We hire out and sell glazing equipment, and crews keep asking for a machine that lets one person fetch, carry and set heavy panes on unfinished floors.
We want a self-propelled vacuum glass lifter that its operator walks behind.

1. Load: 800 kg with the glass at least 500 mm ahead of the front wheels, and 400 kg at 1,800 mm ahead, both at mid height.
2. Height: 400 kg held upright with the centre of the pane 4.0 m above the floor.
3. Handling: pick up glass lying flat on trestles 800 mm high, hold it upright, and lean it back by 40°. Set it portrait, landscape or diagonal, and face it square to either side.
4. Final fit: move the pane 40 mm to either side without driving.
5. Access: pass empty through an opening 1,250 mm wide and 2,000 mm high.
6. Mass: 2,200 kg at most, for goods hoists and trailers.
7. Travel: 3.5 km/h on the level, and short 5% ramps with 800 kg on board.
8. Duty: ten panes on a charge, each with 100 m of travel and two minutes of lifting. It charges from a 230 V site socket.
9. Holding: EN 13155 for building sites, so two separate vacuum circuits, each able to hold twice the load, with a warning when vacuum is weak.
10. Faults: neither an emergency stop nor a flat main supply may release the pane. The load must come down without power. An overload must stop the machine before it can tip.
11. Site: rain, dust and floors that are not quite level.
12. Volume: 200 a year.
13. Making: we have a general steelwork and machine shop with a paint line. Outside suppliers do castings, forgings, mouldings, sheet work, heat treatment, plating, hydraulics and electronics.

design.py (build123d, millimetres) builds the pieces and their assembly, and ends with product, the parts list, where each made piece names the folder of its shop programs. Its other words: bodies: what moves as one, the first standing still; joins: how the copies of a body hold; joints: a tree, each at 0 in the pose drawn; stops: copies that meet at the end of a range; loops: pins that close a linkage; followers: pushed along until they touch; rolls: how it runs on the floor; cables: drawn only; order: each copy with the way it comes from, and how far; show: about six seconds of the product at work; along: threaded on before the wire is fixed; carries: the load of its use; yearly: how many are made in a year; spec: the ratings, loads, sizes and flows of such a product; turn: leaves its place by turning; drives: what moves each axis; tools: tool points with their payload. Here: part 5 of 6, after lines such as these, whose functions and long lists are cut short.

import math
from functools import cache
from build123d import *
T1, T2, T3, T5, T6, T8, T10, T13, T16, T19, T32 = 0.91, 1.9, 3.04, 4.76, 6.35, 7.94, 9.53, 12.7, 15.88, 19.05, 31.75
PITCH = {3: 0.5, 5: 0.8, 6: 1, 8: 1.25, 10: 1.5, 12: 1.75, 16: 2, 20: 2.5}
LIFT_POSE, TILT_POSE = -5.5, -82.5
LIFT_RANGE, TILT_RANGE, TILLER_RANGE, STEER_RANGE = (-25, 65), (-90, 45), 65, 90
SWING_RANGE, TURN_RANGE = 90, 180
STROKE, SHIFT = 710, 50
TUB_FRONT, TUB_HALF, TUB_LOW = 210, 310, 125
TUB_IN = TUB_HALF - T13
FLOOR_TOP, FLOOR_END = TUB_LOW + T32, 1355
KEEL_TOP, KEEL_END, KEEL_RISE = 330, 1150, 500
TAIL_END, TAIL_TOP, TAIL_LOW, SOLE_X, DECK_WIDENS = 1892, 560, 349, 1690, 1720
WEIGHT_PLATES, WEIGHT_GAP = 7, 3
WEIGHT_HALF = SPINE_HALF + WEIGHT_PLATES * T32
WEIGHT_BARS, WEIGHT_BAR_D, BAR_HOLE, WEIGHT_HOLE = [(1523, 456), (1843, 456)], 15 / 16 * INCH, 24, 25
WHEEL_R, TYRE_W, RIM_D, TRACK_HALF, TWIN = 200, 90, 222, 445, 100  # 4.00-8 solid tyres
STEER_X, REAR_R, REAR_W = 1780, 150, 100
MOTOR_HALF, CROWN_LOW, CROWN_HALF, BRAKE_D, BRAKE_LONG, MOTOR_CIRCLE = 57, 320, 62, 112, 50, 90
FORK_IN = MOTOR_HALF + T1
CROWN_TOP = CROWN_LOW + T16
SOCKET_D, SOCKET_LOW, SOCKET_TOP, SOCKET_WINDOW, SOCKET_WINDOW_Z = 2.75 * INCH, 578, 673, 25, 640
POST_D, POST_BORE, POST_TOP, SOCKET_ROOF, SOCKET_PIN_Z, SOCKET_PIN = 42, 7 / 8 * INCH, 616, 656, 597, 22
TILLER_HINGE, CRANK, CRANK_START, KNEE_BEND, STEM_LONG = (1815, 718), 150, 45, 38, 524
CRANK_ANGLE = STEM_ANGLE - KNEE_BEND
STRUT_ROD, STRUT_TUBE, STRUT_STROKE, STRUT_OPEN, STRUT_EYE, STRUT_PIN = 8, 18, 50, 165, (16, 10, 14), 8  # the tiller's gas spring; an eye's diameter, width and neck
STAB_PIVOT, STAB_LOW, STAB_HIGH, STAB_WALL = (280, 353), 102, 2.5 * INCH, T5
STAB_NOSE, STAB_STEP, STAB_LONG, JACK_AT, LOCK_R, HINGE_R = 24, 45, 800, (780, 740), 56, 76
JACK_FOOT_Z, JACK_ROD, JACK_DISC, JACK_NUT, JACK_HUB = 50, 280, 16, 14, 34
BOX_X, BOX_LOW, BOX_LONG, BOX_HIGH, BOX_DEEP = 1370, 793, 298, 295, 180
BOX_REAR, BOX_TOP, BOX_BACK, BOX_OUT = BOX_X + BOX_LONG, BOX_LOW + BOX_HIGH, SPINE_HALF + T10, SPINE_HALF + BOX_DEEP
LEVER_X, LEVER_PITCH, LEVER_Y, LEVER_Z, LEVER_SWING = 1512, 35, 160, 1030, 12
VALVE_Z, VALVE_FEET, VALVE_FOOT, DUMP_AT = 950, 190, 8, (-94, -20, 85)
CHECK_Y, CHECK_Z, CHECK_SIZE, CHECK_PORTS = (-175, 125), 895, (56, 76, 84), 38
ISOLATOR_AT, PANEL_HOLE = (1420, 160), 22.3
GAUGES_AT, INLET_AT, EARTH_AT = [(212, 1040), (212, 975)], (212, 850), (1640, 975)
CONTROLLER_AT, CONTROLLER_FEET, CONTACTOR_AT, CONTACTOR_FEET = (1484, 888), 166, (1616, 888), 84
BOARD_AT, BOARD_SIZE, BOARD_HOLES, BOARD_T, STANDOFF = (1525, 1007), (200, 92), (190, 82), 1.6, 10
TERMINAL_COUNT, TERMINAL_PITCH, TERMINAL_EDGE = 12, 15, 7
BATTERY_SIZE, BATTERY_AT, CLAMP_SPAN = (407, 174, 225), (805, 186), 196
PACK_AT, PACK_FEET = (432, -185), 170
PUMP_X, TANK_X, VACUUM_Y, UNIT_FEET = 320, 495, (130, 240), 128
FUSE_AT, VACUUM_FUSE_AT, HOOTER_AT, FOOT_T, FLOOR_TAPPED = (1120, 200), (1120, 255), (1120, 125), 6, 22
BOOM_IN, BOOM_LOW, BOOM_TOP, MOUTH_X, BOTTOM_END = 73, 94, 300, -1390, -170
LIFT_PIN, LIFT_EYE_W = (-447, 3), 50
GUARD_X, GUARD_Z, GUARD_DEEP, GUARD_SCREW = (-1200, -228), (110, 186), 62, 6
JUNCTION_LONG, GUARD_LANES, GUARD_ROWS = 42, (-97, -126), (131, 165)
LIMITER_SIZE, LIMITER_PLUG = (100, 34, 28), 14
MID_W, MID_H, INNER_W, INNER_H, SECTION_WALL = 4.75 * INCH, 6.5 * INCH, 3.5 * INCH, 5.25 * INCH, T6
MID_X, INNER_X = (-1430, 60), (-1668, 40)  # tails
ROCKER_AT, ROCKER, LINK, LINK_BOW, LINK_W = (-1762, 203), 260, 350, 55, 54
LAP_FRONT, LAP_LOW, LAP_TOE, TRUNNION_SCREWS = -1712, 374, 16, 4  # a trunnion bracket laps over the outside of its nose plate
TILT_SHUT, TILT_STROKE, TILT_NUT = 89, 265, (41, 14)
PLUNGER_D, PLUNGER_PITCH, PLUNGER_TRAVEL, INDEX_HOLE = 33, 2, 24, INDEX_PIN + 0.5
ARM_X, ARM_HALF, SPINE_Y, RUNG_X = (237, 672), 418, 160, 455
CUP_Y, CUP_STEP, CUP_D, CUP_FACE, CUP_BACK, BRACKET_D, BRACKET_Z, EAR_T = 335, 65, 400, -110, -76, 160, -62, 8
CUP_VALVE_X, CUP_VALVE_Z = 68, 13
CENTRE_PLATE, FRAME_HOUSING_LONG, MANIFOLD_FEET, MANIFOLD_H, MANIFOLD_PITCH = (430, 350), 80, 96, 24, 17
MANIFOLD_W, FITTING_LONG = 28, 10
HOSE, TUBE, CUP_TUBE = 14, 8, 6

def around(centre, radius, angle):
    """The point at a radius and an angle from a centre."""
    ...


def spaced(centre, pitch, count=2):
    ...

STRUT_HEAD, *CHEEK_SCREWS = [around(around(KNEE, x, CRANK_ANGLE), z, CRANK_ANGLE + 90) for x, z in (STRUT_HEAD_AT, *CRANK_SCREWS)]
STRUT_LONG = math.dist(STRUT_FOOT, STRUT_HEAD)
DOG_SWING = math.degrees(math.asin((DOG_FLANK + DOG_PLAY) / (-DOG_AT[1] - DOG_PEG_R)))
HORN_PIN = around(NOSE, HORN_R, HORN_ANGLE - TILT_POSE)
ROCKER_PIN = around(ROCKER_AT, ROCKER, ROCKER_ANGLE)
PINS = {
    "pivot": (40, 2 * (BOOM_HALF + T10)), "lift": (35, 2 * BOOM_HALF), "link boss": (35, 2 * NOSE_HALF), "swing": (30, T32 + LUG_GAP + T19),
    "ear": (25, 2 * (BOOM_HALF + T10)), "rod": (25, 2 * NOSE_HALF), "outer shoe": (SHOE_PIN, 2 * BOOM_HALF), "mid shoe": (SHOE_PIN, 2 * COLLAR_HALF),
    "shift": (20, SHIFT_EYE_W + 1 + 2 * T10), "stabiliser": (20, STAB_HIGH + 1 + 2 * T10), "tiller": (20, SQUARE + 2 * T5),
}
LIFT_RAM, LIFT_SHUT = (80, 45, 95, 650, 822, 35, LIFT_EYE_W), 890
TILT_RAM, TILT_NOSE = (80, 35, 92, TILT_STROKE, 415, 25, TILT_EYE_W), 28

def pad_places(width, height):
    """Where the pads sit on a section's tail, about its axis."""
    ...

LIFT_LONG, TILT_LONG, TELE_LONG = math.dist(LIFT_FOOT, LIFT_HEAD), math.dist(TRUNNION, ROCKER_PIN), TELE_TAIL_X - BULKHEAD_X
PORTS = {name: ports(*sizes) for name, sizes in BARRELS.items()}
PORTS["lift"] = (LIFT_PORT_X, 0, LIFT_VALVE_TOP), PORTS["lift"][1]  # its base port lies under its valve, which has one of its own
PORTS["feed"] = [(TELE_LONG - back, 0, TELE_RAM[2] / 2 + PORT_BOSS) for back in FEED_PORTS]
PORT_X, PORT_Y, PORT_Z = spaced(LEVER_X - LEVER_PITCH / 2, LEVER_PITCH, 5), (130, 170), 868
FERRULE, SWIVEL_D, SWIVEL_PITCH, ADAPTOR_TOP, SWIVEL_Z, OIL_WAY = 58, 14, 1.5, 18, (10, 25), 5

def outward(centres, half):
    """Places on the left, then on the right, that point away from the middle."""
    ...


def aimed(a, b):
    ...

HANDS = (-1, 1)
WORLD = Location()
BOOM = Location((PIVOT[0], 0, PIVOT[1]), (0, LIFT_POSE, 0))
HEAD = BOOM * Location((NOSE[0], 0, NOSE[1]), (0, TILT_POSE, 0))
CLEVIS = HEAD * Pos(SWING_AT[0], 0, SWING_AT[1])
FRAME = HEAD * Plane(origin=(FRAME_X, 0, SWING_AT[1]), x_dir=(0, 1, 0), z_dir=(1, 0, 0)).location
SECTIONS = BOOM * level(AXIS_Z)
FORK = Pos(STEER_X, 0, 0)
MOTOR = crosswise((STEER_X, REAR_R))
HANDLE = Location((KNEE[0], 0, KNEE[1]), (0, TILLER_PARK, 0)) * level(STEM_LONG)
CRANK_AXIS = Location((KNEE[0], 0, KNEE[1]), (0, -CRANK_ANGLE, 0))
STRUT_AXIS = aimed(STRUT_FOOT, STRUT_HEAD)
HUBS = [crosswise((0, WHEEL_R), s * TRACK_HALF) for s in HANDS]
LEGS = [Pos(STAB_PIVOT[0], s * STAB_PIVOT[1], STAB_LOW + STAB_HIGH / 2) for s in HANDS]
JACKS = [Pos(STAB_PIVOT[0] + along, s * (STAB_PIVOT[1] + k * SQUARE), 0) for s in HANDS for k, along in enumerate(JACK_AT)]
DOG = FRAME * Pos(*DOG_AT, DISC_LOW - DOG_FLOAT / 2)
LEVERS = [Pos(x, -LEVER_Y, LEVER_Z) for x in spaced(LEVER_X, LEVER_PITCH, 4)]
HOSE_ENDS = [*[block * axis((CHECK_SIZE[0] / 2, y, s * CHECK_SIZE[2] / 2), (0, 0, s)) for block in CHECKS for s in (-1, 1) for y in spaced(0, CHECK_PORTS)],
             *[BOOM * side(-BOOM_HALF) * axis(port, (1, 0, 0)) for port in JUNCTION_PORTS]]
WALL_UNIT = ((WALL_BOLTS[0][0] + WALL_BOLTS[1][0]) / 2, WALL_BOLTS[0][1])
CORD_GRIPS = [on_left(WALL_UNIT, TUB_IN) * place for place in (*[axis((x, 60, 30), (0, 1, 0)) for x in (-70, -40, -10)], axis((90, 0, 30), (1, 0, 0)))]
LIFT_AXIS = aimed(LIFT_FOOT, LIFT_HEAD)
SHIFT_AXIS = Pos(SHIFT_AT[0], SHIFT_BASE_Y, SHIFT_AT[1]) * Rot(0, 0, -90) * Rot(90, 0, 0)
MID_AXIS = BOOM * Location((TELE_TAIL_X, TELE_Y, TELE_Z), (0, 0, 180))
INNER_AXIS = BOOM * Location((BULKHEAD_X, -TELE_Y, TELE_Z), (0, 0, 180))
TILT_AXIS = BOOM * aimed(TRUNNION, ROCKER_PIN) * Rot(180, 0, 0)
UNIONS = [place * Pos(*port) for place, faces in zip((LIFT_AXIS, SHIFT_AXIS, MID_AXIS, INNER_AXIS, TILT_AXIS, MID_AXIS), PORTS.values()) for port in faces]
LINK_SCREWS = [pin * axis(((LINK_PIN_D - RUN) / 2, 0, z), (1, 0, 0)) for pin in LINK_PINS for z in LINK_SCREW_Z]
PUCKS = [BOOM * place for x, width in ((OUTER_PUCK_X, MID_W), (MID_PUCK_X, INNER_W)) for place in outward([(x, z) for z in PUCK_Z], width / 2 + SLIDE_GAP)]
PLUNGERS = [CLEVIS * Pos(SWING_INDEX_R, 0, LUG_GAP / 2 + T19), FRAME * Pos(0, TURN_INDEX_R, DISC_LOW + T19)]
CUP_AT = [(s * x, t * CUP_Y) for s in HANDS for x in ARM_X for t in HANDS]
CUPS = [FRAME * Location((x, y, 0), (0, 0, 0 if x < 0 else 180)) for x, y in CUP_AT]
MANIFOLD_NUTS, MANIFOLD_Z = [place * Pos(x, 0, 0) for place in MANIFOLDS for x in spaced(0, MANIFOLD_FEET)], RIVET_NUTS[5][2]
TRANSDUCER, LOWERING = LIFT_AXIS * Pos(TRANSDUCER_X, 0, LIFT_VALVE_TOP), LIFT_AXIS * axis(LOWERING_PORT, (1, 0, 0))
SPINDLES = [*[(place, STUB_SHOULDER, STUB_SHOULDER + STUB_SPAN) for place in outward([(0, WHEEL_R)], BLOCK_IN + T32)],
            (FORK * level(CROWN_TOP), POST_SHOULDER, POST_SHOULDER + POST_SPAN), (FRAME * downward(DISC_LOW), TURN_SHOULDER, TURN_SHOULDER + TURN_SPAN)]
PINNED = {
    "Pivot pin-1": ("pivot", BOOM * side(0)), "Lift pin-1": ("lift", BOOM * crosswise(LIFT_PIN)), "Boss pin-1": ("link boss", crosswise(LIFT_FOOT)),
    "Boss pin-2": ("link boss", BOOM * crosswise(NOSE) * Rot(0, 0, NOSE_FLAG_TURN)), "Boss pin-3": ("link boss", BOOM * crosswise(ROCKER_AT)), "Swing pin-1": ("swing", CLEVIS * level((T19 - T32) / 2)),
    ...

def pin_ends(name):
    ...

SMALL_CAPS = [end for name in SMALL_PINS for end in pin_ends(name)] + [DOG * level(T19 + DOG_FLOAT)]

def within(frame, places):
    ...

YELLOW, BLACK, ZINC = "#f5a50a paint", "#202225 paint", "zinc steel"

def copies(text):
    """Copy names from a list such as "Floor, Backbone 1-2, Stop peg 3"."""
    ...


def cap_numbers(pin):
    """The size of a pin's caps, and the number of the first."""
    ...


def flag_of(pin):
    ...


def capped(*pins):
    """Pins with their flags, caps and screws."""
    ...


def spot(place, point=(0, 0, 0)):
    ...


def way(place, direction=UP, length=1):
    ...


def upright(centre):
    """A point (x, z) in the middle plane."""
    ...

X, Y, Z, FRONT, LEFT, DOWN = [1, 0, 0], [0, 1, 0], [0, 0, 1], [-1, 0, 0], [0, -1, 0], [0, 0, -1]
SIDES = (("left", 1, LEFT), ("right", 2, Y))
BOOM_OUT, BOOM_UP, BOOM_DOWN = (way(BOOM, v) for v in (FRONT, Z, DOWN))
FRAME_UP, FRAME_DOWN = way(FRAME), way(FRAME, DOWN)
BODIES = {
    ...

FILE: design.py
    "boom": copies("Boom side 1-2, Boom top, Boom bottom, Doubler 1-2, Lifting ear 1-2, Lifting bar, Lift boss 1-2, Eye lug 1-2, Hose guard, Guard end, Hose junction, Hose end 9-12, Guard spacer 1-2, "
                   "Guard screw 1-4, Outer shoe, Side puck 1-4, Puck backing 1-4, Boom puck screw 1-4, Boom puck nut 1-4, Mid barrel, Port union 5-6, "
                   "Hose adaptor 9-12, Swivel nut 9-12, Load limiter, Limiter screw 1-2, Flag stop 1-2")
    + capped("Pivot pin-1", "Lift pin-1", "Ear pin-1", "Outer shoe pin-1"),
    "mid section": copies("Mid tube, Mid shim 1-5, Mid pad 1-5, Collar side 1-2, Collar top, Collar strap, Bulkhead, Mid shoe, Side puck 5-8, Puck backing 5-8, Collar puck screw 1-4, Collar puck nut 1-4, "
                          "Mid rod, Rod bolt, Inner barrel, Port union 7-8, Port union 11-12, Flange screw 1-4, Collar cap 1-2, Collar cap screw 1-8") + capped("Mid shoe pin-1"),
    "inner section": copies("Inner tube, Inner tube end, Inner shim 1-5, Inner pad 1-5, Nose packer 1-2, Nose plate 1-2, Short eye boss, Long eye boss, Trunnion bracket 1-2, Inner rod, Trunnion pin 1-2, Trunnion screw 1-8, "
                            "Nose flag stop 1-2")
    + capped("Rod pin-1", "Boss pin-2", "Boss pin-3"),
    "tilt barrel": copies("Tilt barrel, Trunnion bush 1-2, Port union 9-10"),
    "tilt rod": ["Tilt rod-1"],
    "rocker": copies("Rocker 1-2, Link boss 1, Boss bush 1-2, Link pin 2, Link pin screw 3-4"),
    "curved links": copies("Curved link 1-2, Link tie, Link bush 1-4"),
    "knuckle": copies("Knuckle side 1-2, Link boss 2, Boss bush 3-4, Link pin 1, Link pin screw 1-2, Lower lug, Upper lug, Knuckle web, Plunger body 1") + capped("Swing pin-1"),
    "swing lock": ["Plunger pin-1"],
    "clevis": copies("Clevis plate 1-2, Stop peg 6-9, Swing boss, Swing bush 1-2, Thrust washer 1-2, Turn disc, Turn spindle, Bearing cone 7-8, Tab washer 4, Bearing nut 4, Plunger body 2"),
    "turn dog": copies(f"Turn dog, Dog pin, Small cap {len(SMALL_CAPS)}, Small cap screw {len(SMALL_CAPS)}"),
    "turn lock": ["Plunger pin-2"],
    "cup frame": copies("Frame spine 1-2, Frame rung 1-4, Stub arm 1-4, Arm sleeve 1-4, Outer arm 1-2, Sleeve bolt 1-4, Sleeve nut 1-4, Centre plate, Stop peg 10, Frame bridge, Frame housing, Bearing cup 7-8, "
                        "Shaft seal 4, Frame cap, Tube plug 1-8, Cup pad 1-8, Cup bracket 1-8, Cup valve 1-8, Cup bolt 1-8, Cup nut 1-8, Manifold nut 1-4, Vacuum manifold 1-2, Manifold screw 1-4"),
}


def joined(how, *rows):
    """Each row: copies, and the copies that every one of them is joined to."""
    return [[a, b, how] for these, those in rows for a in copies(these) for b in copies(those)]


# MAG welds in a jig, with a mandrel through each pair of pin holes. The hood, the nose cover and the valve box are only stitch-welded;
# the electrics box is seal-welded all round, so that it is open only downward, where its cables come in
JOINS = joined(
    "weld",
    ("Floor", "Skid, Backbone 1-2, Mast wrap, Tub side 1-2, Front wall, Rear wall 1-2, Battery stop 1-4"), ("Tub side 1-2", "Skid, Front wall"),
    ("Backbone 1-2", "Mast wrap, Front wall, Tail deck, Tail sole, Tail end, Pivot boss"), ("Steering housing", "Tail deck, Tail sole"), ("Tail end", "Tail deck, Tail sole"),
    ("Tail sole", "Stop peg 1-2"), ("Clevis plate 2", "Stop peg 6-7"), ("Turn disc", "Stop peg 8-9"), ("Centre plate", "Stop peg 10"), ("Turn dog", "Dog pin"),
    ("Nose cheek, Anchor cheek", "Front wall, Slide sleeve 1-2"), ("Anchor cheek", "Shift lug 3-4"),
    ("Left end block", "Stub axle 1, Shift lug 1-2"), ("Right end block", "Stub axle 2"),
    ("Hood top", "Left hood band, Right hood band, Hood lip"), ("Left hood band", "Hood skirt 1"), ("Right hood band", "Hood skirt 2"), ("Nose cover", "Nose cover cheek 1-2"),
    ("Fork crown", "Fork leg 1-2, Steering post, Stop peg 3"), ("Tiller lug 1-2", "Tiller socket, Tiller boss"), ("Tiller cheek 1-2", "Tiller crank, Tiller stem, Tiller stop pin"), ("Tiller crank", "Tiller stem"),
    ("Valve box shell", "Valve box back, Box floor 1, Cover rail 2"), ("Box floor 1", "Valve box back, Cover rail 1"),
    ("Electrics box shell", "Electrics box back, Box floor 2, Cover frame, Drip strip"), ("Box floor 2", "Electrics box back, Cover frame"),
    ("Doubler 2", "Flag stop 1"), ("Boom side 2", "Flag stop 2"), ("Backbone 2", "Flag stop 3"), ("Nose plate 2", "Nose flag stop 1-2"),
    ("Boom side 1-2", "Boom top, Boom bottom"), ("Lifting bar", "Lifting ear 1-2"), ("Boom top", "Eye lug 1-2"), ("Hose guard", "Guard end"),
    ("Mid tube", "Collar side 1-2, Bulkhead"), ("Collar side 1-2", "Collar top, Collar strap, Bulkhead"), ("Inner tube", "Inner tube end, Nose packer 1-2"),
    ("Nose plate 1", "Short eye boss"), ("Nose plate 2", "Long eye boss"),
    ("Link boss 1", "Rocker 1-2"), ("Link tie", "Curved link 1-2"), ("Knuckle side 1-2", "Link boss 2, Lower lug, Upper lug, Knuckle web"), ("Knuckle web", "Lower lug, Upper lug"),
    ("Clevis plate 1-2", "Swing boss, Turn disc"), ("Turn disc", "Turn spindle"),
    ("Frame spine 1-2", "Frame rung 1-4, Centre plate, Frame bridge"), ("Frame housing", "Centre plate, Frame bridge"),
    *[row for _, k, _ in SIDES for row in (
        (f"Backbone {k}", f"Rear wall {k}, Foot boss {k}"), (f"Hinge plate {2 * k}", f"Stop peg {k + 3}"),
        (f"Tub side {k}", f"Rear wall {k}, Hinge plate {2 * k - 1}"), (f"Hinge hanger {k}", f"Floor, Tub side {k}, Hinge plate {2 * k}"), (f"Leg root {k}", f"Inner leg {k}, Outer leg {k}"),
        (f"Inner leg {k}", f"Outer leg {k}, Leg end {2 * k - 1}, Jack nut {2 * k - 1}"), (f"Outer leg {k}", f"Leg end {2 * k}, Jack nut {2 * k}"),
        (f"Boom side {k}", f"Doubler {k}, Lifting ear {k}, Lift boss {k}"), (f"Nose plate {k}", f"Nose packer {k}, Trunnion bracket {k}"),
        (f"Frame spine {k}", f"Stub arm {k}, Stub arm {k + 2}, Arm sleeve {k}, Arm sleeve {k + 2}"))],
) + joined(
    "press",
    ("Pivot boss", "Pivot bush 1-2"), ("Slide sleeve 1", "Slide bush 1, Slide bush 3"), ("Slide sleeve 2", "Slide bush 2, Slide bush 4"), ("Hub 1", "Bearing cup 1-2, Shaft seal 1, Hub cap 1"),
    ("Hub 2", "Bearing cup 3-4, Shaft seal 2, Hub cap 2"), ("Steering housing", "Bearing cup 5-6, Shaft seal 3"), ("Frame housing", "Bearing cup 7-8, Shaft seal 4, Frame cap"), ("Link boss 1", "Boss bush 1-2"),
    ("Link boss 2", "Boss bush 3-4"), ("Curved link 1", "Link bush 1-2"), ("Curved link 2", "Link bush 3-4"), ("Swing boss", "Swing bush 1-2"), ("Tiller socket", "Socket pin 1-2, Boot"),
    ("Tilt barrel", "Trunnion bush 1-2"), ("Fork leg 1", "Motor dowel 1-2"), ("Fork leg 2", "Motor dowel 3-4"),
    ("Tiller boss", "Tiller bush 1-2"), ("Tiller lug 1-2", "Strut foot pin"), ("Tiller cheek 1-2", "Strut head pin"),
    *[(f"Lock pin {k}", f"Lock pin handle {k}") for k in (1, 2)], *[(f"Puck backing {k}", f"Side puck {k}") for k in range(1, 9)],
    ("Mid tube", "Mid pad 1-5"), ("Inner tube", "Inner pad 1-5"), ("Outer arm 1", "Tube plug 3-4"), ("Outer arm 2", "Tube plug 7-8"),
    *[(f"Stub arm {k}", f"Tube plug {plug}") for k, plug in enumerate((1, 2, 5, 6), 1)], *[(f"Front rim {k}", f"Front tyre {k}") for k in range(1, 5)],
) + joined(
    "crimp",  # rivet nuts, drawn before their necks fold
    ("Tiller stem", "Head nut 1-2"), ("Frame rung 2", "Manifold nut 1-2"), ("Frame rung 4", "Manifold nut 3-4"),
) + joined("snap", ("Tiller crank", "Tiller grommet"), ("Box floor 1", "Edge trim 1"), ("Box floor 2", "Edge trim 2")) + joined("glue", ("Cover frame", "Cover gasket"))


def joint(name, kind, on, moves, at, along, span=None, **more):
    return {"name": name, "type": kind, "on": on, "moves": moves, "at": at, "axis": along, **({"range": list(span)} if span else {}), **more}


def stop(name, at, between):
    return {"joint": name, "at": at, "between": copies(between)}


JACK_TURNS = [360 * drop / PITCH[20] for drop in (JACK_FOOT_Z + JACK_DISC + 4 + JACK_NUT - STAB_LOW, JACK_FOOT_Z)]
LIFT_OUT, TILT_OUT = LIFT_LONG - LIFT_SHUT, TILT_LONG - TILT_SHUT
JOINTS = [
    *[joint(f"{name} wheel", "hinge", "front axle", f"{name} wheel", spot(HUBS[k - 1]), Y) for name, k, _ in SIDES],
    joint("side shift", "slide", "front axle", "chassis", [0, 0, WHEEL_R], Y, (-SHIFT, SHIFT)),
    joint("steer", "hinge", "chassis", "fork", [STEER_X, 0, TAIL_LOW], Z, (-STEER_RANGE, STEER_RANGE), holds_by="hand"),
    joint("drive wheel", "hinge", "fork", "drive wheel", spot(MOTOR), Y),
    joint("tiller", "hinge", "fork", "tiller", list(upright(TILLER_HINGE)), Y, (0, TILLER_RANGE), holds_by=copies("Gas spring rod, Gas spring tube")),
    joint("gas spring foot", "hinge", "fork", "gas spring rod", spot(STRUT_AXIS), Y),
    joint("gas spring", "slide", "gas spring rod", "gas spring tube", spot(STRUT_AXIS, (STRUT_LONG / 2, 0, 0)), way(STRUT_AXIS, X), (STRUT_OPEN - STRUT_STROKE - STRUT_LONG, STRUT_OPEN - STRUT_LONG)),
    *[joint(f"{name} lock pin", "slide", "chassis", f"{name} lock pin", spot(LEGS[k - 1], (LOCK_R, 0, 0)), Z, (0, PINS["stabiliser"][1] + 5), loose=True) for name, k, _ in SIDES],
    *[joint(f"{name} stabiliser", "hinge", "chassis", f"{name} stabiliser", spot(LEGS[k - 1]), [0, 0, out[1]], (0, 90), holds_by=copies(f"Lock pin {k}, Leg root {k}")) for name, k, out in SIDES],
    # A jack runs to the level floor here, and 100 further into a hollow, until its wheel meets the leg
    *[joint(f"jack {k}", "screw", f"{SIDES[(k - 1) // 2][0]} stabiliser", f"jack {k}", spot(place, (0, 0, STAB_LOW)), DOWN, JACK_TURNS, pitch=PITCH[20]) for k, place in enumerate(JACKS, 1)],
    *[joint(f"lever {k}", "hinge", "chassis", f"lever {k}", spot(place), X, (-LEVER_SWING, LEVER_SWING), holds_by=copies(f"Valve rocker {k}, Valve bank")) for k, place in enumerate(LEVERS, 1)],
    # The boom is run out before it is let right down: drawn in, with the cups facing the ground, they meet the tub
    joint("lift", "hinge", "chassis", "boom", spot(BOOM), Y, [end - LIFT_POSE for end in LIFT_RANGE]),
    joint("lift foot", "hinge", "chassis", "lift barrel", spot(LIFT_AXIS), Y),
    joint("lift stroke", "slide", "lift barrel", "lift rod", spot(LIFT_AXIS, (LIFT_RAM[4], 0, 0)), way(LIFT_AXIS, X), (-LIFT_OUT, LIFT_RAM[3] - LIFT_OUT)),
    joint("first telescope", "slide", "boom", "mid section", spot(SECTIONS, (MOUTH_X, 0, 0)), BOOM_OUT, (0, STROKE)),
    joint("second telescope", "slide", "mid section", "inner section", spot(SECTIONS, (MID_X[0], 0, 0)), BOOM_OUT, (0, STROKE)),
    joint("tilt", "hinge", "inner section", "knuckle", spot(HEAD), Y, [end - TILT_POSE for end in TILT_RANGE]),
    joint("rocker", "hinge", "inner section", "rocker", spot(BOOM, upright(ROCKER_AT)), Y),
    joint("horn pin", "hinge", "knuckle", "curved links", spot(BOOM, upright(HORN_PIN)), Y),
    joint("trunnion", "hinge", "inner section", "tilt barrel", spot(TILT_AXIS), Y),
    joint("tilt stroke", "slide", "tilt barrel", "tilt rod", spot(TILT_AXIS, (TILT_NOSE, 0, 0)), way(TILT_AXIS, X), (-TILT_OUT, TILT_STROKE - TILT_OUT)),
    # Each index plunger is held out by hand while the frame is moved, and its own spring throws it into the next hole
    joint("swing lock", "slide", "knuckle", "swing lock", spot(PLUNGERS[0]), way(PLUNGERS[0]), (0, PLUNGER_TRAVEL), holds_by="hand"),
    joint("swing", "hinge", "knuckle", "clevis", spot(CLEVIS), way(CLEVIS), (-SWING_RANGE, SWING_RANGE), after={"swing lock": PLUNGER_TRAVEL, "tilt": -TILT_POSE},
          holds_by=copies("Plunger pin 1, Clevis plate 2")),
    joint("turn lock", "slide", "clevis", "turn lock", spot(PLUNGERS[1]), FRAME_UP, (0, PLUNGER_TRAVEL), holds_by="hand"),
    joint("turn", "hinge", "clevis", "cup frame", spot(FRAME), FRAME_UP, (-TURN_RANGE, TURN_RANGE), after={"turn lock": PLUNGER_TRAVEL}, holds_by=copies("Plunger pin 2, Centre plate")),
    joint("turn dog", "hinge", "clevis", "turn dog", spot(DOG), FRAME_UP, (-DOG_SWING, DOG_SWING)),
]
STOPS = [
    *[stop("side shift", s * SHIFT, "Shift rod, Shift barrel") for s in HANDS],
    stop("steer", -STEER_RANGE, "Stop peg 3, Stop peg 1"), stop("steer", STEER_RANGE, "Stop peg 3, Stop peg 2"),
    *[stop("tiller", end, "Tiller stop pin, Tiller lug") for end in (0, TILLER_RANGE)],
    *[stop(f"{name} stabiliser", 90, f"Leg root {k}, Stop peg {k + 3}") for name, k, _ in SIDES],
    *[stop(f"jack {k}", JACK_TURNS[0], f"Jack foot {k}, Jack nut {k}") for k in range(1, 5)],
    *[stop("first telescope", end, "Mid rod, Mid barrel") for end in (0, STROKE)],
    *[stop("second telescope", end, "Inner rod, Inner barrel") for end in (0, STROKE)],
    *[stop(f"lever {k}", s * LEVER_SWING, f"Valve lever {k}, Valve box shell") for k in range(1, 5) for s in HANDS],
    *[stop(name, end, f"Plunger pin {k}, Plunger body {k}") for k, name in enumerate(("swing lock", "turn lock"), 1) for end in (0, PLUNGER_TRAVEL)],
    stop("swing", SWING_RANGE, "Stop peg 6, Upper lug"), stop("swing", -SWING_RANGE, "Stop peg 7, Upper lug"),
    *[row for s, peg in zip(HANDS, (8, 9)) for row in (stop("turn dog", s * DOG_SWING, f"Turn dog, Stop peg {peg}"), stop("turn", -s * TURN_RANGE, f"Turn dog, Stop peg {peg}"))],
]
FOLLOWERS = [{"joint": "turn dog", "between": copies("Turn dog, Stop peg 10"), "pushed": True}]
LOOPS = [{"between": [a, b], "at": spot(BOOM, upright(pin)), "axis": Y} for a, b, pin in (("lift rod", "boom", LIFT_PIN), ("curved links", "rocker", ROCKER_PIN), ("tilt rod", "rocker", ROCKER_PIN))]
LOOPS.append({"between": ["gas spring tube", "tiller"], "at": list(upright(STRUT_HEAD)), "axis": Y})

# The wheel gives 1500 W at 4 km/h; its brake holds 510 N m. The cylinders work at 160 bar, 200 at the relief valve, with up to 5 l/min.
# A cylinder's brake is its load-holding valve, the side shift's is its shut spool, and one spool feeds both telescope cylinders
# Lift is rated with the boom level and falls to 60% at the top, where the load's moment falls to 44%
# Tilt is rated from 84 degrees down to 43 up; at the very ends of its range it gives 4300 N m against a load of 3500
DRIVES = [
    {"joint": "drive wheel", "by": copies("Wheel motor stator, Wheel motor rotor"), "rated": 190, "peak": 500, "speed": 425, "brake": True},
    {"joint": "side shift", "by": copies("Shift barrel, Shift rod"), "rated": 12200, "peak": 15300, "speed": 30, "brake": True},
    {"joint": "lift", "by": copies("Lift barrel, Lift rod"), "rated": 35900, "peak": 44900, "speed": 2.1, "brake": True},
    {"joint": "first telescope", "by": copies("Mid barrel, Mid rod"), "rated": 15600, "peak": 19500, "speed": 40, "brake": True},
    {"joint": "second telescope", "by": copies("Inner barrel, Inner rod"), "rated": 15600, "peak": 19500, "speed": 40, "brake": True},
    {"joint": "tilt", "by": copies("Tilt barrel, Tilt rod"), "rated": 4700, "peak": 5900, "speed": 8, "brake": True},
]


# Order of assembly
def put(text, direction=None, travel=0):
    names = [text] if text.startswith("@") else copies(text)
    return {"put": names, **({"from": direction, "travel": travel} if direction else {})}


def one_by_one(text, direction, travel):
    return [{"put": [name], "from": direction, "travel": travel} for name in copies(text)]


def group(name, *steps):
    return {"group": name, "steps": list(steps)}


def on_axis(name, places, travel, first=1):
    """Copies that each come along their own z."""
    return [put(f"{name} {k}", way(place), travel) for k, place in enumerate(places, first)]


def both_sides(name, count, travel, first=1):
    """So many copies from the left, then as many from the right."""
    return [put(f"{name} {first + (k - 1) * count}-{first + k * count - 1}", out, travel) for _, k, out in SIDES]


def cap_steps(size, k, direction):
    return [put(f"{size} cap {k}", direction, 20), put(f"{size} cap screw {k}", direction, 35)]


def pin_steps(pin):
    size, k = cap_numbers(pin)
    ends = [way(end) for end in pin_ends(pin)]
    flag = [{"put": [name], "from": ends[1], "travel": 15} for name in flag_of(pin)]
    return [{"put": [pin], "from": ends[0], "travel": PINS[PINNED[pin][0]][1] + 15}, *flag, *cap_steps(size, k, ends[0]), *cap_steps(size, k + 1, ends[1])]


def hose_steps(*numbers):
    """Each hose is laid, and then drawn into its adaptor by the swivel nut alone."""
    return [put(f"Hose end {k}, Swivel nut {k}", way(HOSE_ENDS[k - 1]), 20) for k in numbers]


def bearing_steps(k):
    """Both bearings and the seal of a spindle go into their housing."""
    outer, inner = way(SPINDLES[k - 1][0]), way(SPINDLES[k - 1][0], DOWN)
    return [put(f"Bearing cup {2 * k - 1}, Bearing cone {2 * k - 1}", inner, 40), put(f"Shaft seal {k}", inner, 20), put(f"Bearing cup {2 * k}, Bearing cone {2 * k}", outer, 40)]


def puck_steps(mouth, first, *dodge):
    """A mouth's pucks go up between tube and wall, the upper ones first, and in the collar behind its strap; then their screws and nuts."""
    pucks = [step for k in (first + 1, first + 3, first, first + 2) for step in (
        group(f"puck {k}", put(f"Puck backing {k}"), put(f"Side puck {k}", way(PUCKS[k - 1], DOWN), 10)), {"put": [f"@puck {k}"], "path": [*dodge, way(BOOM, DOWN, 190)]})]
    return [*pucks, *both_sides(f"{mouth} puck screw", 2, 40), *both_sides(f"{mouth} puck nut", 2, 30)]


def pad_steps(section, width, height):
    places = within(SECTIONS, pad_places(width, height))
    return [*on_axis(f"{section} shim", places, 10), *on_axis(f"{section} pad", places, 15)]


def nut_steps(k, travel):
    out = way(SPINDLES[k - 1][0])
    return [put(f"Tab washer {k}", out, travel), put(f"Bearing nut {k}", out, travel)]


def cylinder_steps(name, first, direction, travel):
    """A cylinder gets its unions on the bench, and then goes in."""
    unions = UNIONS[first - 1:][:len(PORTS[name.lower()])]
    more = {"Tilt": both_sides("Trunnion bush", 1, 30), "Lift": [put("Lowering valve", way(LOWERING), 30), put("Pressure transducer", way(TRANSDUCER), 20)]}.get(name, [])
    return [group(f"{name.lower()} cylinder", put(f"{name} barrel, {name} rod"), *on_axis("Port union", unions, 15, first), *more), put(f"@{name.lower()} cylinder", direction, travel)]


ORDER = [
    put("Floor"), put("Backbone 1", Z, 50), put("Foot boss 1", Y, 20), put("Mast wrap", Y, 130), put("Tail sole", Y, 130), put("Tail deck", Y, 130), put("Tail end", X, 30),
    put("Steering housing", Z, 230), group("right backbone", put("Backbone 2"), put("Foot boss 2", LEFT, 20), put("Flag stop 3", Y, 20)), put("@right backbone", Y, 60),
    put("Stop peg 1-2", DOWN, 20), put("Pivot boss", LEFT, 160), put("Front wall", FRONT, 30), *both_sides("Rear wall", 1, 30), put("Skid", DOWN, 30), *both_sides("Tub side", 1, 30),
    put("Hinge hanger 1-2", DOWN, 20), *both_sides("Hinge plate", 2, 20), *both_sides("Stop peg", 1, 60, 4),
    put("Battery stop 1-4", Z, 560), put("Nose cheek, Anchor cheek", FRONT, 30), put("Slide sleeve 1-2", LEFT, 460), put("Shift lug 3-4", LEFT, 30),
    *both_sides("Pivot bush", 1, 50), *both_sides("Slide bush", 2, 60), *bearing_steps(3),
    group("left axle end", put("Left end block"), put("Stub axle 1", LEFT, 40), put("Shift lug 1-2", Y, 20)), group("right axle end", put("Right end block"), put("Stub axle 2", Y, 40)),
    *cylinder_steps("Shift", 3, LEFT, 420), *pin_steps("Shift pin-2"), put("Slide bar 1-2", LEFT, 560), put("@left axle end", LEFT, 120), put("@right axle end", Y, 40),
    *both_sides("Bar bolt", 2, 50), *pin_steps("Shift pin-1"),
    group("nose cover", put("Nose cover"), *both_sides("Nose cover cheek", 1, 10)), put("@nose cover", Z, 130), *both_sides("Nose cover screw", 2, 20),
    group("fork", put("Fork crown"), put("Fork leg 1-2", DOWN, 20), put("Steering post", Z, 30), put("Stop peg 3", Z, 20),
          put("Wheel motor stator, Wheel motor rotor, Wheel motor rim, Rear tyre", DOWN, 220), put("Motor shim 1-2", DOWN, 130), *both_sides("Motor dowel", 2, 35),
          put("Motor screw 1-4", Y, 35), put("Brake body, Brake cover", LEFT, 50), put("Brake cover screw 1-4", LEFT, 25), put("Brake screw 1-4", LEFT, 90)),
    put("@fork", DOWN, 340), *nut_steps(3, 70),
    group("tiller socket", put("Tiller socket"), put("Tiller lug 1-2", Z, 20), put("Tiller boss", LEFT, 60), *both_sides("Tiller bush", 1, 25), put("Tiller sensor", Y, 15), put("Sensor screw 1-2", Y, 20)),
    put("Boot", Z, 100), put("@tiller socket", Z, 90), *both_sides("Socket pin", 1, 30),  # the boot's skirt is turned up while the pins are driven
    *[step for name, k, out in SIDES for step in (
        group(f"{name} leg", put(f"Leg root {k}"), put(f"Inner leg {k}", X, 20), put(f"Outer leg {k}", out, 20), *one_by_one(f"Leg end {2 * k - 1}-{2 * k}", X, 10), put(f"Jack nut {2 * k - 1}-{2 * k}", DOWN, 20),
              put(f"Jack screw {2 * k - 1}-{2 * k}", Z, 130), put(f"Jack foot {2 * k - 1}-{2 * k}", DOWN, 30), put(f"Jack wheel {2 * k - 1}-{2 * k}", Z, 30),
              put(f"Jack set screw {4 * k - 3}-{4 * k}", X, 25)),
        put(f"@{name} leg", out, 120), *pin_steps(f"Stabiliser pin-{k}"), put(f"Lock pin {k}", Z, 110), put(f"Lock pin handle {k}", X, 45),
        group(f"{name} wheel", put(f"Hub {k}"), *bearing_steps(k), put(f"Front rim {2 * k - 1}, Front tyre {2 * k - 1}", LEFT, 110), put(f"Wheel bolt {10 * k - 9}-{10 * k - 5}", LEFT, 35),
              put(f"Front rim {2 * k}, Front tyre {2 * k}", Y, 110), put(f"Wheel bolt {10 * k - 4}-{10 * k}", Y, 35)),
        put(f"@{name} wheel", out, 200), *nut_steps(k, 30), put(f"Hub cap {k}", out, 20))],
    put("Weight bar 1-2", LEFT, 400), *one_by_one(f"Counterweight 1-{WEIGHT_PLATES}", LEFT, 240), *one_by_one(f"Counterweight {WEIGHT_PLATES + 1}-{2 * WEIGHT_PLATES}", Y, 240),
    *[step for k, end in enumerate(outward(WEIGHT_BARS, WEIGHT_HALF), 13) for step in cap_steps("Big", k, way(end))],
    *cylinder_steps("Lift", 1, way(LIFT_AXIS, X), 300), *pin_steps("Boss pin-1"), put("Vacuum fuse", Z, 120), put("Unit screw 13-14", Z, 30), *both_sides("Side bolt", 1, 30),
    put("Oil filter", Y, 30), put("Charger, Cord grip 1-4", LEFT, 30), *both_sides("Wall bolt", 2, 30), put("Power pack, Vacuum pump 1-2, Vacuum reservoir 1-2", Z, 500), put("Main fuse, Horn, Pump battery", Z, 120),
    put("Pack screw 1-2, Unit screw 1-12, Unit screw 15-16", Z, 30), put("Battery 1-2", Z, 580), put("Clamp rod 1-4", Z, 30), put("Battery clamp 1-2", Z, 30), put("Clamp nut 1-4", Z, 30),
    group("hood", put("Hood top"), put("Left hood band", LEFT, 20), put("Right hood band", Y, 20), *both_sides("Hood skirt", 1, 20), put("Hood lip", DOWN, 20)),
    {"put": ["@hood"], "path": [[0, 0, 20], [-500, 0, 0]]}, *both_sides("Hood screw", 3, 20),
    *[step for name, k, out, edges in (("Valve", 1, LEFT, [put("Cover rail 1-2", LEFT, 20)]), ("Electrics", 2, Y, [put("Cover frame", Y, 20), put("Drip strip", Z, 20)])) for step in (
        group(f"{name.lower()} box", put(f"{name} box shell"), put(f"{name} box back", DOWN, 310), put(f"Box floor {k}", [-1, 0, -1], 30), *edges,
              put(f"Edge trim {k}", DOWN, 15), put(f"Check valve block {k}", X, 20), {"put": copies(f"Check block screw {2 * k - 1}-{2 * k}"), "path": [[-40, 0, 0], [0, 200 * out[1], 0]]}),
        put(f"@{name.lower()} box", out, 30), put(f"Box bolt {4 * k - 3}-{4 * k}", out, 30))],
    *on_axis("Hose adaptor", HOSE_ENDS[:8], 20), *hose_steps(*range(1, 9)),
    put("Valve bank, Valve rocker 1-4", LEFT, 190), put("Valve screw 1-2", LEFT, 20), put("Dump valve", Z, 30), put("Valve lever 1-4, Lever knob 1-4", Z, 70),
    put("Standoff 1-5", Y, 15), put("Relay board", Y, 180), put("Board screw 1-5", Y, 15), put("Traction controller, Main contactor", Y, 190), put("Controller screw 1-4", Y, 20),
    put("Earth terminal", Y, 15), put("Earth screw", Y, 20), {"put": ["Stop switch body-1"], "path": [[0, 0, -16], [0, 130, 0]]}, put("Stop switch knob", Z, 20),
    put("Vacuum gauge 1-2, Release button 2, Charging inlet", X, 50), put("Gauge nut 1-2, Panel nut 10-11", FRONT, 45),
    put("Key switch, Vacuum selector, Vacuum alarm, Overload alarm, Panel fuse 1-2, Charge gauge, Release button 1, Lowering knob", Z, 50), put("Panel nut 1-9", DOWN, 45),
    put("Box cover", LEFT, 20), put("Cover screw 1-6", LEFT, 15), put("Cover gasket", Y, 10), put("Sealed cover", Y, 20), put("Cover screw 7-14", Y, 15),
    group("inner section", put("Inner tube"), put("Inner tube end", BOOM_OUT, 20), *both_sides("Nose packer", 1, 20), *both_sides("Nose plate", 1, 20), *both_sides("Trunnion bracket", 1, 20), put("Nose flag stop 1-2", Y, 20),
          put("Short eye boss, Long eye boss", BOOM_UP, 190), *pad_steps("Inner", INNER_W, INNER_H)),
    group("mid section", put("Mid tube"), *both_sides("Collar side", 1, 20), put("Collar top", BOOM_OUT, 130), put("Collar strap", BOOM_OUT, 40), put("Bulkhead", BOOM_UP, 80),
          *both_sides("Collar cap", 1, 20), *both_sides("Collar cap screw", 4, 20), *pad_steps("Mid", MID_W, MID_H), put("@inner section", BOOM_OUT, 1620), *puck_steps("Collar", 5, way(BOOM, X, 15)),
          put("Mid shoe", BOOM_DOWN, 50), *pin_steps("Mid shoe pin-1")),
    group("boom", put("Boom side 1"), put("Lift boss 1", Y, 20), put("Boom top", Y, 20), put("Boom bottom", Y, 20), put("Boom side 2", Y, 20), put("Lift boss 2", BOOM_DOWN, 90),
          put("Eye lug 1-2", BOOM_UP, 20), *both_sides("Doubler", 1, 20), *both_sides("Lifting ear", 1, 20), put("Lifting bar", BOOM_UP, 70), put("Flag stop 1-2", Y, 20),
          *cylinder_steps("Mid", 5, BOOM_OUT, 1050), *pin_steps("Ear pin-1"),
          put("@mid section", BOOM_OUT, 1480), *puck_steps("Boom", 1), put("Outer shoe", BOOM_DOWN, 50), *pin_steps("Outer shoe pin-1"),
          put("Rod bolt", BOOM_OUT, 50), *on_axis("Port union", UNIONS[10:], 15, 11),
          *cylinder_steps("Inner", 7, BOOM_UP, 110), {"put": copies("Flange screw 1-2"), "path": [way(BOOM, FRONT, 55), [0, 43, 0], way(BOOM, Z, 110)]},
          put("Flange screw 3-4", BOOM_OUT, 40), *pin_steps("Rod pin-1"),
          group("junction", put("Hose junction"), *on_axis("Hose adaptor", HOSE_ENDS[8:], 20, 9), *hose_steps(9, 11, 10, 12)), put("@junction", LEFT, 20),
          put("Load limiter", Y, 20), put("Limiter screw 1-2", Y, 20), put("Guard spacer 1-2", LEFT, 20),
          group("hose guard", put("Hose guard"), put("Guard end", BOOM_UP, 20)), put("@hose guard", LEFT, 70), put("Guard screw 1-4", LEFT, 80)),
    put("@boom", Z, 260), *pin_steps("Pivot pin-1"), *pin_steps("Lift pin-1"),
    group("rocker", put("Link boss 1"), *both_sides("Rocker", 1, 30), *both_sides("Boss bush", 1, 40)),
    group("curved links", put("Link tie"), *both_sides("Curved link", 1, 20), *both_sides("Link bush", 2, 25)),
    group("knuckle", put("Knuckle web"), put("Lower lug", way(HEAD, DOWN), 20), put("Upper lug", way(HEAD), 20), *both_sides("Knuckle side", 1, 20), put("Link boss 2", LEFT, 130),
          *both_sides("Boss bush", 1, 40, 3)),
    put("@rocker", way(BOOM * aimed(ROCKER_AT, ROCKER_PIN), X), 200), *pin_steps("Boss pin-3"), *cylinder_steps("Tilt", 9, BOOM_UP, 120),
    *both_sides("Trunnion pin", 1, 45), *both_sides("Trunnion screw", TRUNNION_SCREWS, 30), put("@knuckle", BOOM_OUT, 150), *pin_steps("Boss pin-2"), put("@curved links", way(BOOM, (-1, 0, 1)), 120),
    put("Link pin 1-2", LEFT, 120), *on_axis("Link pin screw", LINK_SCREWS, 30),
    group("clevis", put("Turn disc"), put("Turn spindle", FRAME_DOWN, 30), put("Clevis plate 1-2", FRAME_UP, 20), put("Swing boss", way(CLEVIS), 90), put("Stop peg 6-7", way(CLEVIS), 20),
          put("Stop peg 8-9", FRAME_DOWN, 20), group("turn dog", put("Turn dog"), put("Dog pin", FRAME_UP, 15)), put("@turn dog", FRAME_DOWN, 30), *cap_steps("Small", len(SMALL_CAPS), FRAME_UP),
          put("Swing bush 1", way(CLEVIS, DOWN), 40), put("Swing bush 2", way(CLEVIS), 40), put("Thrust washer 1", way(CLEVIS, DOWN), 10), put("Thrust washer 2", way(CLEVIS), 10)),
    put("@clevis", FRAME_DOWN, 160), *pin_steps("Swing pin-1"),
    group("cup frame", put("Centre plate"), put("Stop peg 10", FRAME_UP, 20), put("Frame spine 1-2", FRAME_DOWN, 60), put("Frame rung 1-4, Stub arm 1-4, Arm sleeve 1-4", FRAME_DOWN, 70), put("Frame bridge", FRAME_DOWN, 20),
          put("Frame housing", FRAME_DOWN, 100), *bearing_steps(4), put("Outer arm 1-2", way(FRAME, Y), 650), put("Sleeve bolt 1-4", FRAME_UP, 80), put("Sleeve nut 1-4", FRAME_DOWN, 20),
          *[put(f"Tube plug {k}", way(FRAME, (0, y, 0)), 25) for k, (_, y) in enumerate(CUP_AT, 1)],
          put("Manifold nut 1-4", FRAME_UP, 20), put("Vacuum manifold 1-2", FRAME_UP, 20), put("Manifold screw 1-4", FRAME_UP, 50),
          *[step for k, cup in enumerate(CUPS, 1) for step in (put(f"Cup pad {k}, Cup bracket {k}, Cup valve {k}", FRAME_DOWN, 60), put(f"Cup bolt {k}", way(cup, FRONT), 100), put(f"Cup nut {k}", way(cup, X), 30))]),
    put("@cup frame", FRAME_DOWN, 110), *nut_steps(4, 30), put("Frame cap", FRAME_DOWN, 20), *[put(f"Plunger body {k}, Plunger pin {k}", way(place), 55) for k, place in enumerate(PLUNGERS, 1)],
    group("tiller", put("Tiller crank"), put("Tiller stem", way(HANDLE), 30), *both_sides("Tiller cheek", 1, 20), *both_sides("Cheek screw", 2, 15), put("Tiller stop pin", LEFT, 70),
          put("Head nut 1-2", way(HANDLE, FRONT), 20), put("Tiller grommet", way(CRANK_AXIS), 15), put("Gas spring rod, Gas spring tube", way(STRUT_AXIS, FRONT), 180), put("Strut head pin", LEFT, 70),
          put("Tiller head, Tiller head cover, Tiller butterfly 1-2, Belly button, Horn button", way(HANDLE), 60), put("Head screw 1-2", way(HANDLE, FRONT), 30)),
    put("@tiller", way(WORLD, upright(around((0, 0), 1, CRANK_ANGLE - 60))), 80), *pin_steps("Tiller pin-1"),
    put("Strut spacer 1-2", X, 40), put("Strut foot pin", LEFT, 60),  # a strap holds the gas spring in until this pin is home
]


# Hoses and cables; the ties that hold them to mast, boom and frame are left undrawn
def on(body, frame, *points):
    return [(body, spot(frame, point)) for point in points]


def fixed(*points):
    return on("chassis", WORLD, *points)


def run(d, finish, *stretches):
    """A hose or cable that flows through the points of its stretches."""
    stations = [station for stretch in stretches for station in stretch]
    points = [Vector(point) for _, point in stations]
    headings = [(b - a).normalized() for a, b in zip(points, points[1:])]
    flows = [(a + b).normalized() for a, b in zip([headings[0], *headings], [*headings, headings[-1]])]
    return {"d": d, "finish": finish, "through": [[body, point, [round(v, 3) for v in flow]] for (body, point), flow in zip(stations, flows)]}


def coil(start, bend, end, radius, turns, *between):
    """A coiled tube that bows from one station, past a point, to another; on its way it may rest on other bodies."""
    (first, a), (last, c), stations = start, end, []
    bodies = [first, *between, last]
    for k in range(4 * turns + 1):
        t = k / (4 * turns)
        near, far = Vector(a) * (1 - t) + Vector(bend) * t, Vector(bend) * (1 - t) + Vector(c) * t
        across_coil = Plane(origin=near * (1 - t) + far * t, x_dir=(far - near).cross(Vector(0.3, 0.1, 1)), z_dir=far - near)
        stations.append((bodies[min(int(t * len(bodies)), len(bodies) - 1)], spot(across_coil.location, (*around((0, 0), radius, 90 * k), 0))))
    return stations


def spiral_wrap(first, second, start, end):
    """The wrap round two hoses that run side by side, from one of their stations to another."""
    middle = [(body, (Vector(a) + Vector(b)) / 2) for (body, a, _), (_, b, _) in zip(first["through"], second["through"])][start:end]
    line, stations = Spline(*[point for _, point in middle]), []
    steps = 4 * round(line.length / WRAP_PITCH)
    for k in range(steps + 1):
        point, heading = line @ (k / steps), line % (k / steps)
        across_wrap = Plane(origin=point, x_dir=heading.cross(Vector(Y)), z_dir=heading)
        stations.append((min(middle, key=lambda station: (station[1] - point).length)[0], spot(across_wrap.location, (*around((0, 0), WRAP_R, 90 * k), 0))))
    return run(WRAP_D, "black plastic", stations)


RUBBER, RED, PALE = "black rubber", "red plastic", "#efe6d8 plastic"
HOSE_X, HOSE_LOW, HOSE_HIGH = BOX_REAR + CHECK_SIZE[0] / 2, CHECK_Z - CHECK_SIZE[2] / 2 - FERRULE, CHECK_Z + CHECK_SIZE[2] / 2 + FERRULE
WINDOW_X, FILTER_Y = 1345, 43 - TUB_IN
WRAP_D, WRAP_R, WRAP_PITCH, UNION_R, UNION_Z = 5, 15, 24, 12, 7


def from_valve(section, row, *points):
    x, y = PORT_X[section], -PORT_Y[row]
    return fixed((x, y, PORT_Z), (x, y, BOX_LOW), *points)


def valve_to_tub(section, row, z, *points):
    x, y = PORT_X[section], -PORT_Y[row]
    return from_valve(section, row, ((x + 1400) / 2 - 8, y, z + 14), (WINDOW_X, y, z), *points)


def union(name, port, x=0, y=0):
    """Where a hose meets a cylinder's banjo union, from the side given."""
    along, _, top = PORTS[name][port]
    return along + x * UNION_R, y * UNION_R, top + UNION_Z


def oil_lines(row):
    """One of the two lines to each of the shift, tilt and first telescope cylinders: the inner row of ports, or the outer."""
    s, lane, abreast = 2 * row - 1, GUARD_LANES[row], (HOSE + 0.5) * row
    left, right = CHECK_Y[0] - s * CHECK_PORTS / 2, CHECK_Y[1] + s * CHECK_PORTS / 2
    junction, (low, high) = GUARD_X[0] + JUNCTION_LONG + FERRULE, GUARD_ROWS
    loop_y, feed_y, roll_y, right_y = -PORT_Y[row] - 20, -104 - abreast, -110 - abreast, 104 + abreast
    return [
        run(HOSE, RUBBER, valve_to_tub(4, row, 672, (1150, -120 - 20 * row, 600), (800, -25 - 20 * row, 450), (400, -10 * s, 365), (TUB_FRONT - 20, -10 * s, KEEL_TOP + 30), (120, -50 * s, 385)),
            on("chassis", SHIFT_AXIS, union("shift", row, y=4), union("shift", row, y=1))),
        run(HOSE, RUBBER, from_valve(1, row, (1500, loop_y, 688), (1580, loop_y, 656), (1662, left, 684), (HOSE_X, left, 760), (HOSE_X, left, HOSE_LOW))),
        run(HOSE, RUBBER, fixed((HOSE_X, left, HOSE_HIGH), (HOSE_X, left, 1030), (1704, feed_y - 36, 1120), (1730, feed_y - 6, 1240), (1728, feed_y, 1335)),
            on("boom", BOOM, (-10, feed_y, 160), (-140, feed_y, 203), (-238, feed_y, 203), (-320, lane, 152), (-420, lane, low), (junction, lane, low))),
        run(HOSE, RUBBER, on("boom", BOOM, (junction, lane, high), (junction + 5, lane, high)),
            on("mid section", BOOM, (-385, roll_y, high), (-320, roll_y, 192), (-296, roll_y, 255), (-325, roll_y, 320), (-400, roll_y, 350)),
            on("inner section", BOOM, (-620, roll_y + 14, 354), (-1000, roll_y + 14, 338), (-1280, roll_y + 14, 350), (-1360 - 80 * row, -96, 410 - 10 * row)),
            on("tilt barrel", TILT_AXIS, *([(-80, 76, 18), (-55, 44, 60)] if row else [(-150, 64, 10), (-210, 42, 44), (-310, 34, 62)]), union("tilt", row, y=1))),
        run(HOSE, RUBBER, from_valve(2, row, (1550, -PORT_Y[row] + 18, 705), (1625 + 18 * row, -70, 675), (1650 + 18 * row, 30, 678), (HOSE_X - 6, right - 14, 715), (HOSE_X, right, 765), (HOSE_X, right, HOSE_LOW))),
        run(HOSE, RUBBER, fixed((HOSE_X, right, HOSE_HIGH), (HOSE_X, right, 1030), (1715, right_y, 1130), (1738, right_y, 1290)),
            on("boom", BOOM, (30, right_y, 190), (-200, right_y, 228), (-440, right_y, 232), (-540 - 30 * row, 102, 295), *([(-680, 76, 368), (-1130, 62, 392)] if row else [(-545, 84, 372), (-505, 62, 408)])),
            on("boom", MID_AXIS, union("mid", row, y=-1))),
    ]


def hoses():
    """Both rows of lines; the pairs that climb to the boom, and the rolling loop, lie in spiral wrap."""
    inner, outer = oil_lines(0), oil_lines(1)
    return [*inner, *outer, *[spiral_wrap(inner[k], outer[k], start, end) for k, start, end in ((2, 2, 8), (3, 2, 10), (5, 2, 7))]]


def from_manifold(circuit, port):
    """A tube's straight way out of one of a manifold's ports."""
    mouth = RUNG_X - MANIFOLD_W / 2 - FITTING_LONG
    return on("cup frame", FRAME, *[(HANDS[circuit] * x, port * MANIFOLD_PITCH, MANIFOLD_Z + MANIFOLD_H / 2) for x in (mouth, mouth - 15)])


def cup_lines(circuit):
    """From one manifold to two pairs of cups; the cups of a pair lie opposite each other, so that either circuit's grip is centred on the pane."""
    s, lane = HANDS[circuit], 152 + 10 * circuit
    outer, inner = (x - CUP_VALVE_X for x in reversed(ARM_X))

    def line(port, lead, side, row, valve_x, *bow, turns):
        start, bend, end = ((side * x, row * y, z) for x, y, z in bow)
        return run(CUP_TUBE, PALE, from_manifold(circuit, port), on("cup frame", FRAME, *[(s * x, row * y, z) for x, y, z in lead]),
                   coil(*on("cup frame", FRAME, start), spot(FRAME, bend), *on("cup frame", FRAME, end), 17, turns),
                   on("cup frame", FRAME, (side * valve_x, row * (CUP_Y - 15), BRACKET_Z + CUP_VALVE_Z)))

    to_outer, to_inner, spine = (outer - 12, 275, -14), (inner - 15, 280, -28), [(380, 36, 13), (330, 100, 18), (260, lane - 8, 22), (160, lane, 22), (0, lane, 22)]
    return [
        line(2, [(392, 48, 13), (392, 76, 14), (416, 92, 16)], s, 1, outer, (RUNG_X + 25, 95, 28), (outer, 170, 40), to_outer, turns=9),
        line(-2, [(386, 54, 14), (345, 115, 20), (290, 175, 26)], s, -1, inner, (190, 205, 32), (140, 220, 10), to_inner, turns=5),
        line(-1, [*spine, (-200, lane, 22), (-400, lane, 16)], -s, -1, outer, (RUNG_X + 15, 170, 26), (outer - 25, 185, 50), to_outer, turns=8),
        line(1, [*spine, (-80, lane + 12, 32)], -s, 1, inner, (130, 200, 36), (135, 230, 10), to_inner, turns=5),
    ]


def vacuum_lines(circuit):
    """From a pump to its reservoir and gauge, up the boom, and down two coils to one manifold. The first holds 3.9 m of tube for a span of 2.0 m at full reach."""
    y, s, lane = VACUUM_Y[circuit], HANDS[circuit], 10 * circuit
    top, (gauge_y, gauge_z), side_z, nose_x = FLOOR_TOP + 236, GAUGES_AT[circuit], 130 + 55 * circuit, -1560 + 70 * circuit
    mouth, landing = on("inner section", BOOM, (nose_x - 20, 128, side_z - 10)), on("cup frame", FRAME, (330, -50 * circuit, 40))
    bend = (Vector(mouth[0][1]) + Vector(landing[0][1])) / 2 + Vector(30, 0, -30)
    return [
        run(TUBE, PALE, fixed((PUMP_X + 30, y, FLOOR_TOP + 118), (PUMP_X + 30, y, top - 60), (PUMP_X + 80, y, top), (TANK_X - 35, y, top))),
        run(6, PALE, fixed((TANK_X + 35, y + 8, top), (620, y - 20, 470), (1100, 200 + lane, 660), (WINDOW_X, 195 + lane, 712), (1440, 195 + lane, 730), (1490, 195 + lane, 810),
                           (1590, gauge_y, gauge_z - 30), (BOX_REAR - 16, gauge_y, gauge_z))),
        run(TUBE, RUBBER, fixed((TANK_X + 35, y - 8, top), (620, y - 40, 480), (1100, 225 + lane, 640), (WINDOW_X, 225 + lane, 690), (1600, 190 + lane, 690), (1715, 168 + lane, 770), (1730, 166 + lane, 990),
                                (1716, 140 + lane, 1130), (1728, 138 + lane, 1290)),
            on("boom", BOOM, (20, 138 + lane, 165), (-170, 122, side_z + 10), (-300, 118, side_z + 4), (-600, 90, side_z), (-900, 100, side_z), (-960, 106, side_z))),
        run(TUBE, PALE, coil(*on("boom", BOOM, (-960, 128, side_z)), spot(BOOM, (-1240, 130, side_z)), *on("inner section", BOOM, (nose_x, 128, side_z)), 23, 27, "mid section"),
            coil(*mouth, bend, *landing, 23, 16), on("cup frame", FRAME, *([] if circuit else [(230, -125, 24), (0, -140, 16), (-240, -130, 16), (-330, -40, 16)]), (s * 380, -6, 15)),
            from_manifold(circuit, 0)[::-1]),
        *cup_lines(circuit),
    ]


def through_right(lane, row):
    """From under the hood, through the right window, up into the electrics box."""
    y, z, x = 118 + 14 * lane, 668 + 16 * row, 1475 - 18 * row
    return [(1200, y, z - 60), (WINDOW_X, y, z), (x - 35, y, z + 25), (x, y, BOX_LOW + 5)]


POST_Z, POST_X = FLOOR_TOP + BATTERY_SIZE[2] + 14, spaced(BATTERY_AT[0], BATTERY_SIZE[0] - 80)
MINUS, PLUS = ((POST_X[1], s * BATTERY_AT[1], POST_Z) for s in HANDS)
FUSE_IN, FUSE_OUT, VACUUM_IN, VACUUM_OUT = ((x, y, FLOOR_TOP + 44) for centre, y in (FUSE_AT, VACUUM_FUSE_AT) for x in spaced(centre, 64))
STOP_IN, STOP_OUT = ((x, ISOLATOR_AT[1], BOX_TOP - T2 - 76) for x in spaced(ISOLATOR_AT[0], 28))
CONTACT_OUT, CONTACT_IN = ((CONTACTOR_AT[0], BOX_BACK + 86, z) for z in spaced(CONTACTOR_AT[1], 32))
DRIVE_POSTS = [(x, BOX_BACK + 62, CONTROLLER_AT[1] - 36) for x in spaced(CONTROLLER_AT[0], 26, 5)]
DRIVE_SOCKET = (CONTROLLER_AT[0], BOX_BACK + 66, CONTROLLER_AT[1] + 32)
SOLENOID, PACK_MINUS = (PACK_AT[0] - 110, PACK_AT[1] + 14, FLOOR_TOP + 220), (PACK_AT[0] - 175, PACK_AT[1], FLOOR_TOP + 162)
TERMINALS = [(x, BOX_BACK + STANDOFF + BOARD_T + 2, BOARD_AT[1] - BOARD_SIZE[1] / 2 + TERMINAL_EDGE) for x in reversed(spaced(BOARD_AT[0], TERMINAL_PITCH, TERMINAL_COUNT))]
CHARGE_PLUS, CHARGE_MINUS, CHARGE_INHIBIT, CHARGE_MAINS = (spot(grip) for grip in CORD_GRIPS)
SPOOL_SWITCHES = (LEVER_X - 2 * LEVER_PITCH - 5, -125, VALVE_Z + 25)
FAN_OUT = (1520, 222, 900)  # where the three cores of the cable to the valve box part
LIMITER_SOCKET = Pos(-LIMITER_SIZE[0] / 2 - LIMITER_PLUG, 0, LIMITER_SIZE[2] - 11)


def beside(point, x=0, y=0, z=0):
    return point[0] + x, point[1] + y, point[2] + z


def to_board(number):
    x, y, z = TERMINALS[number - 1]
    return [(x, y + 70, z - 25), (x, y + 30, z - 4), (x, y, z)]


def under_panel(at):
    return [(*at, BOX_TOP - 40), (*at, BOX_TOP - 70)]


def panel_link(a, b):
    return fixed(*under_panel(a), *reversed(under_panel(b)))


def motor_lead(k, d):
    """From the conduit's end in the tiller socket, down the steering post, and over the tyre to the brake's cable housing."""
    (x, y), lane, leg = around((0, 0), 5, 45 + 90 * k), spaced(0, 8, 4)[(3, 0, 1, 2)[k]], -FORK_IN - T13
    return run(d, RUBBER, on("fork", FORK, (-SOCKET_D / 2, y, SOCKET_WINDOW_Z + x), (x - 24, y, SOCKET_WINDOW_Z + x), (x, y, POST_TOP - 2), (x, y, POST_TOP - 30), (x, y, CROWN_TOP + 30), (x, y, CROWN_TOP),
                             (lane, -28, CROWN_LOW - 9), (lane, leg, CROWN_LOW - 9), (lane, leg - 34, REAR_R + 126), (lane, leg - 10, REAR_R + 94)))


# Supply: two 12 V blocks in series, 24 V 120 Ah; the charger, on 230 V from the inlet, feeds them with 18 A. Plus leaves through two fuses side by side: 200 A, and 35 A for the vacuum.
# Power rail, 24 V 200 A, 35 mm2: fuse, mushroom isolator, main contactor; then the traction controller (65 A, 150 A peak) and the pump's solenoid (110 A).
#   The controller's U, V, W, Hall inputs and 1 A brake output reach the wheel in one conduit, and as four leads through the steering post.
#   The tiller head, the tiller sensor, the horn (2 A), the contactor's coil and the charger's inhibit contact are on its signal socket.
#   It drives, and lifts the brake, only with the tiller 8 to 58 degrees down and no mains on the charger (EN 1175).
# Control rail, 24 V, 10 A fuse: isolator, fuse, key switch; then the controller, the charge gauge, the load limiter, and the spools' switches, which work the pump's solenoid.
#   The charge gauge returns to the controller's minus post. Three cores cross to the spools' switches: plus from the key, minus from that post, and the overload alarm's minus, which the limiter switches.
#   The dump valve (0.75 A) sends all oil to the tank unless the limiter feeds it. The limiter's cable meets those of the transducer, the dump valve and the overload alarm at the spools' switches.
#   It reads the boom's angle and the lift pressure, and trips 5 to 15% over the rated load at any reach: 125 bar at 25 degrees down, 112 level, 108 at 20 up, 100 at 40, 91 at 55 and 81 at 65.
#   It then sounds the overload alarm, and lets the boom only be drawn in or, up to 10 bar over the trip, let down. It ends the lift short of the cylinder's stop, and has no override.
#   The mushroom cuts both rails, and the brake falls in. Without power the boom comes down while the lowering knob is pulled and the lift lever is held to lower.
# Vacuum rail, 24 V, 6 mm2: from the battery through its own 35 A fuse and a 10 A panel fuse to relay board J1, so that neither a stop nor a blown main fuse lets the pane go.
#   From J1 it passes through the pump battery and back to the board, three cores with the minus; that battery takes over below 21 V.
#   On the board each circuit has a 5 A fuse of its own, its pump (2.5 A) on J2 or J3, its pole of the selector on J4 or J5, and its pump switch on J6 or J7.
#   The vacuum alarm on J10 has a 2 A fuse and a 9 V battery behind it. It sounds while either circuit holds a pane (-10 kPa, J8) and either is weak (-72 kPa, J9), switched off or without supply.
#   Release, from the control rail: key, the selector's off contact, both buttons, J11; when they have been held for 2.5 s, both release valves, shut without power, open on J12.
# Mains, 230 V 6 A: fused inlet, charger; the inlet's earth has a screw of its own on the box.
CABLES = [
    run(HOSE, RUBBER, valve_to_tub(0, 0, 716, (1150, -130, 660), (700, -145, 520), (470, -155, 450), (PACK_AT[0], -155, 380), (PACK_AT[0], PACK_AT[1] + 30, FLOOR_TOP + 180))),
    run(HOSE, RUBBER, valve_to_tub(0, 1, 716, (1270, -215, 640), (1235, FILTER_Y, 510), (WALL_UNIT[0] + 80, FILTER_Y, WALL_UNIT[1]), (WALL_UNIT[0] + 56, FILTER_Y, WALL_UNIT[1]))),
    run(HOSE, RUBBER, fixed((WALL_UNIT[0] - 56, FILTER_Y, WALL_UNIT[1]), (700, -235, 480), (470, -215, 450), (PACK_AT[0], -215, 380), (PACK_AT[0], PACK_AT[1] - 30, FLOOR_TOP + 180))),
    run(HOSE, RUBBER, valve_to_tub(3, 0, 694, (1180, -105, 620), (1010, -30, 500)), on("lift barrel", LIFT_AXIS, (200, -8, 112), union("lift", 0, x=3), union("lift", 0, x=1))),
    run(HOSE, RUBBER, valve_to_tub(3, 1, 694, (1180, -150, 590), (1075, -85, 560)), on("lift barrel", LIFT_AXIS, (430, -10, 74), (520, 0, 68), union("lift", 1, x=-1))),
    *hoses(),
    run(10, ZINC, on("mid section", MID_AXIS, union("feed", 0, y=1)), on("mid section", INNER_AXIS, union("inner", 1, y=-1))),
    run(HOSE, RUBBER, on("mid section", MID_AXIS, union("feed", 1, -0.7, 0.7)), on("mid section", BOOM, (-1250, 2, 394), (-900, -2, 390), (-800, -14, 425), (-710, -28, 428)),
        on("mid section", INNER_AXIS, union("inner", 0, x=1))),
    *vacuum_lines(0), *vacuum_lines(1),
    run(12, RUBBER, fixed((POST_X[0], -BATTERY_AT[1], POST_Z), (POST_X[0], -120, POST_Z + 24), (POST_X[0], 120, POST_Z + 24), (POST_X[0], BATTERY_AT[1], POST_Z))),
    run(12, RED, fixed(PLUS, beside(PLUS, 60, 0, 20), beside(FUSE_IN, z=110), FUSE_IN)),
    run(12, RED, fixed(FUSE_OUT, beside(FUSE_OUT, 0, -20, 130), (1160, 150, 520), *through_right(4, 3), beside(STOP_IN, 0, 10, -70), STOP_IN)),
    run(12, RED, fixed(STOP_OUT, beside(STOP_OUT, 15, 10, -45), (1540, 200, 935), beside(CONTACT_IN, -10, 36, 4), CONTACT_IN)),
    run(12, RED, fixed(CONTACT_OUT, beside(CONTACT_OUT, -12, 34, -4), beside(DRIVE_POSTS[4], 8, 48), DRIVE_POSTS[4])),
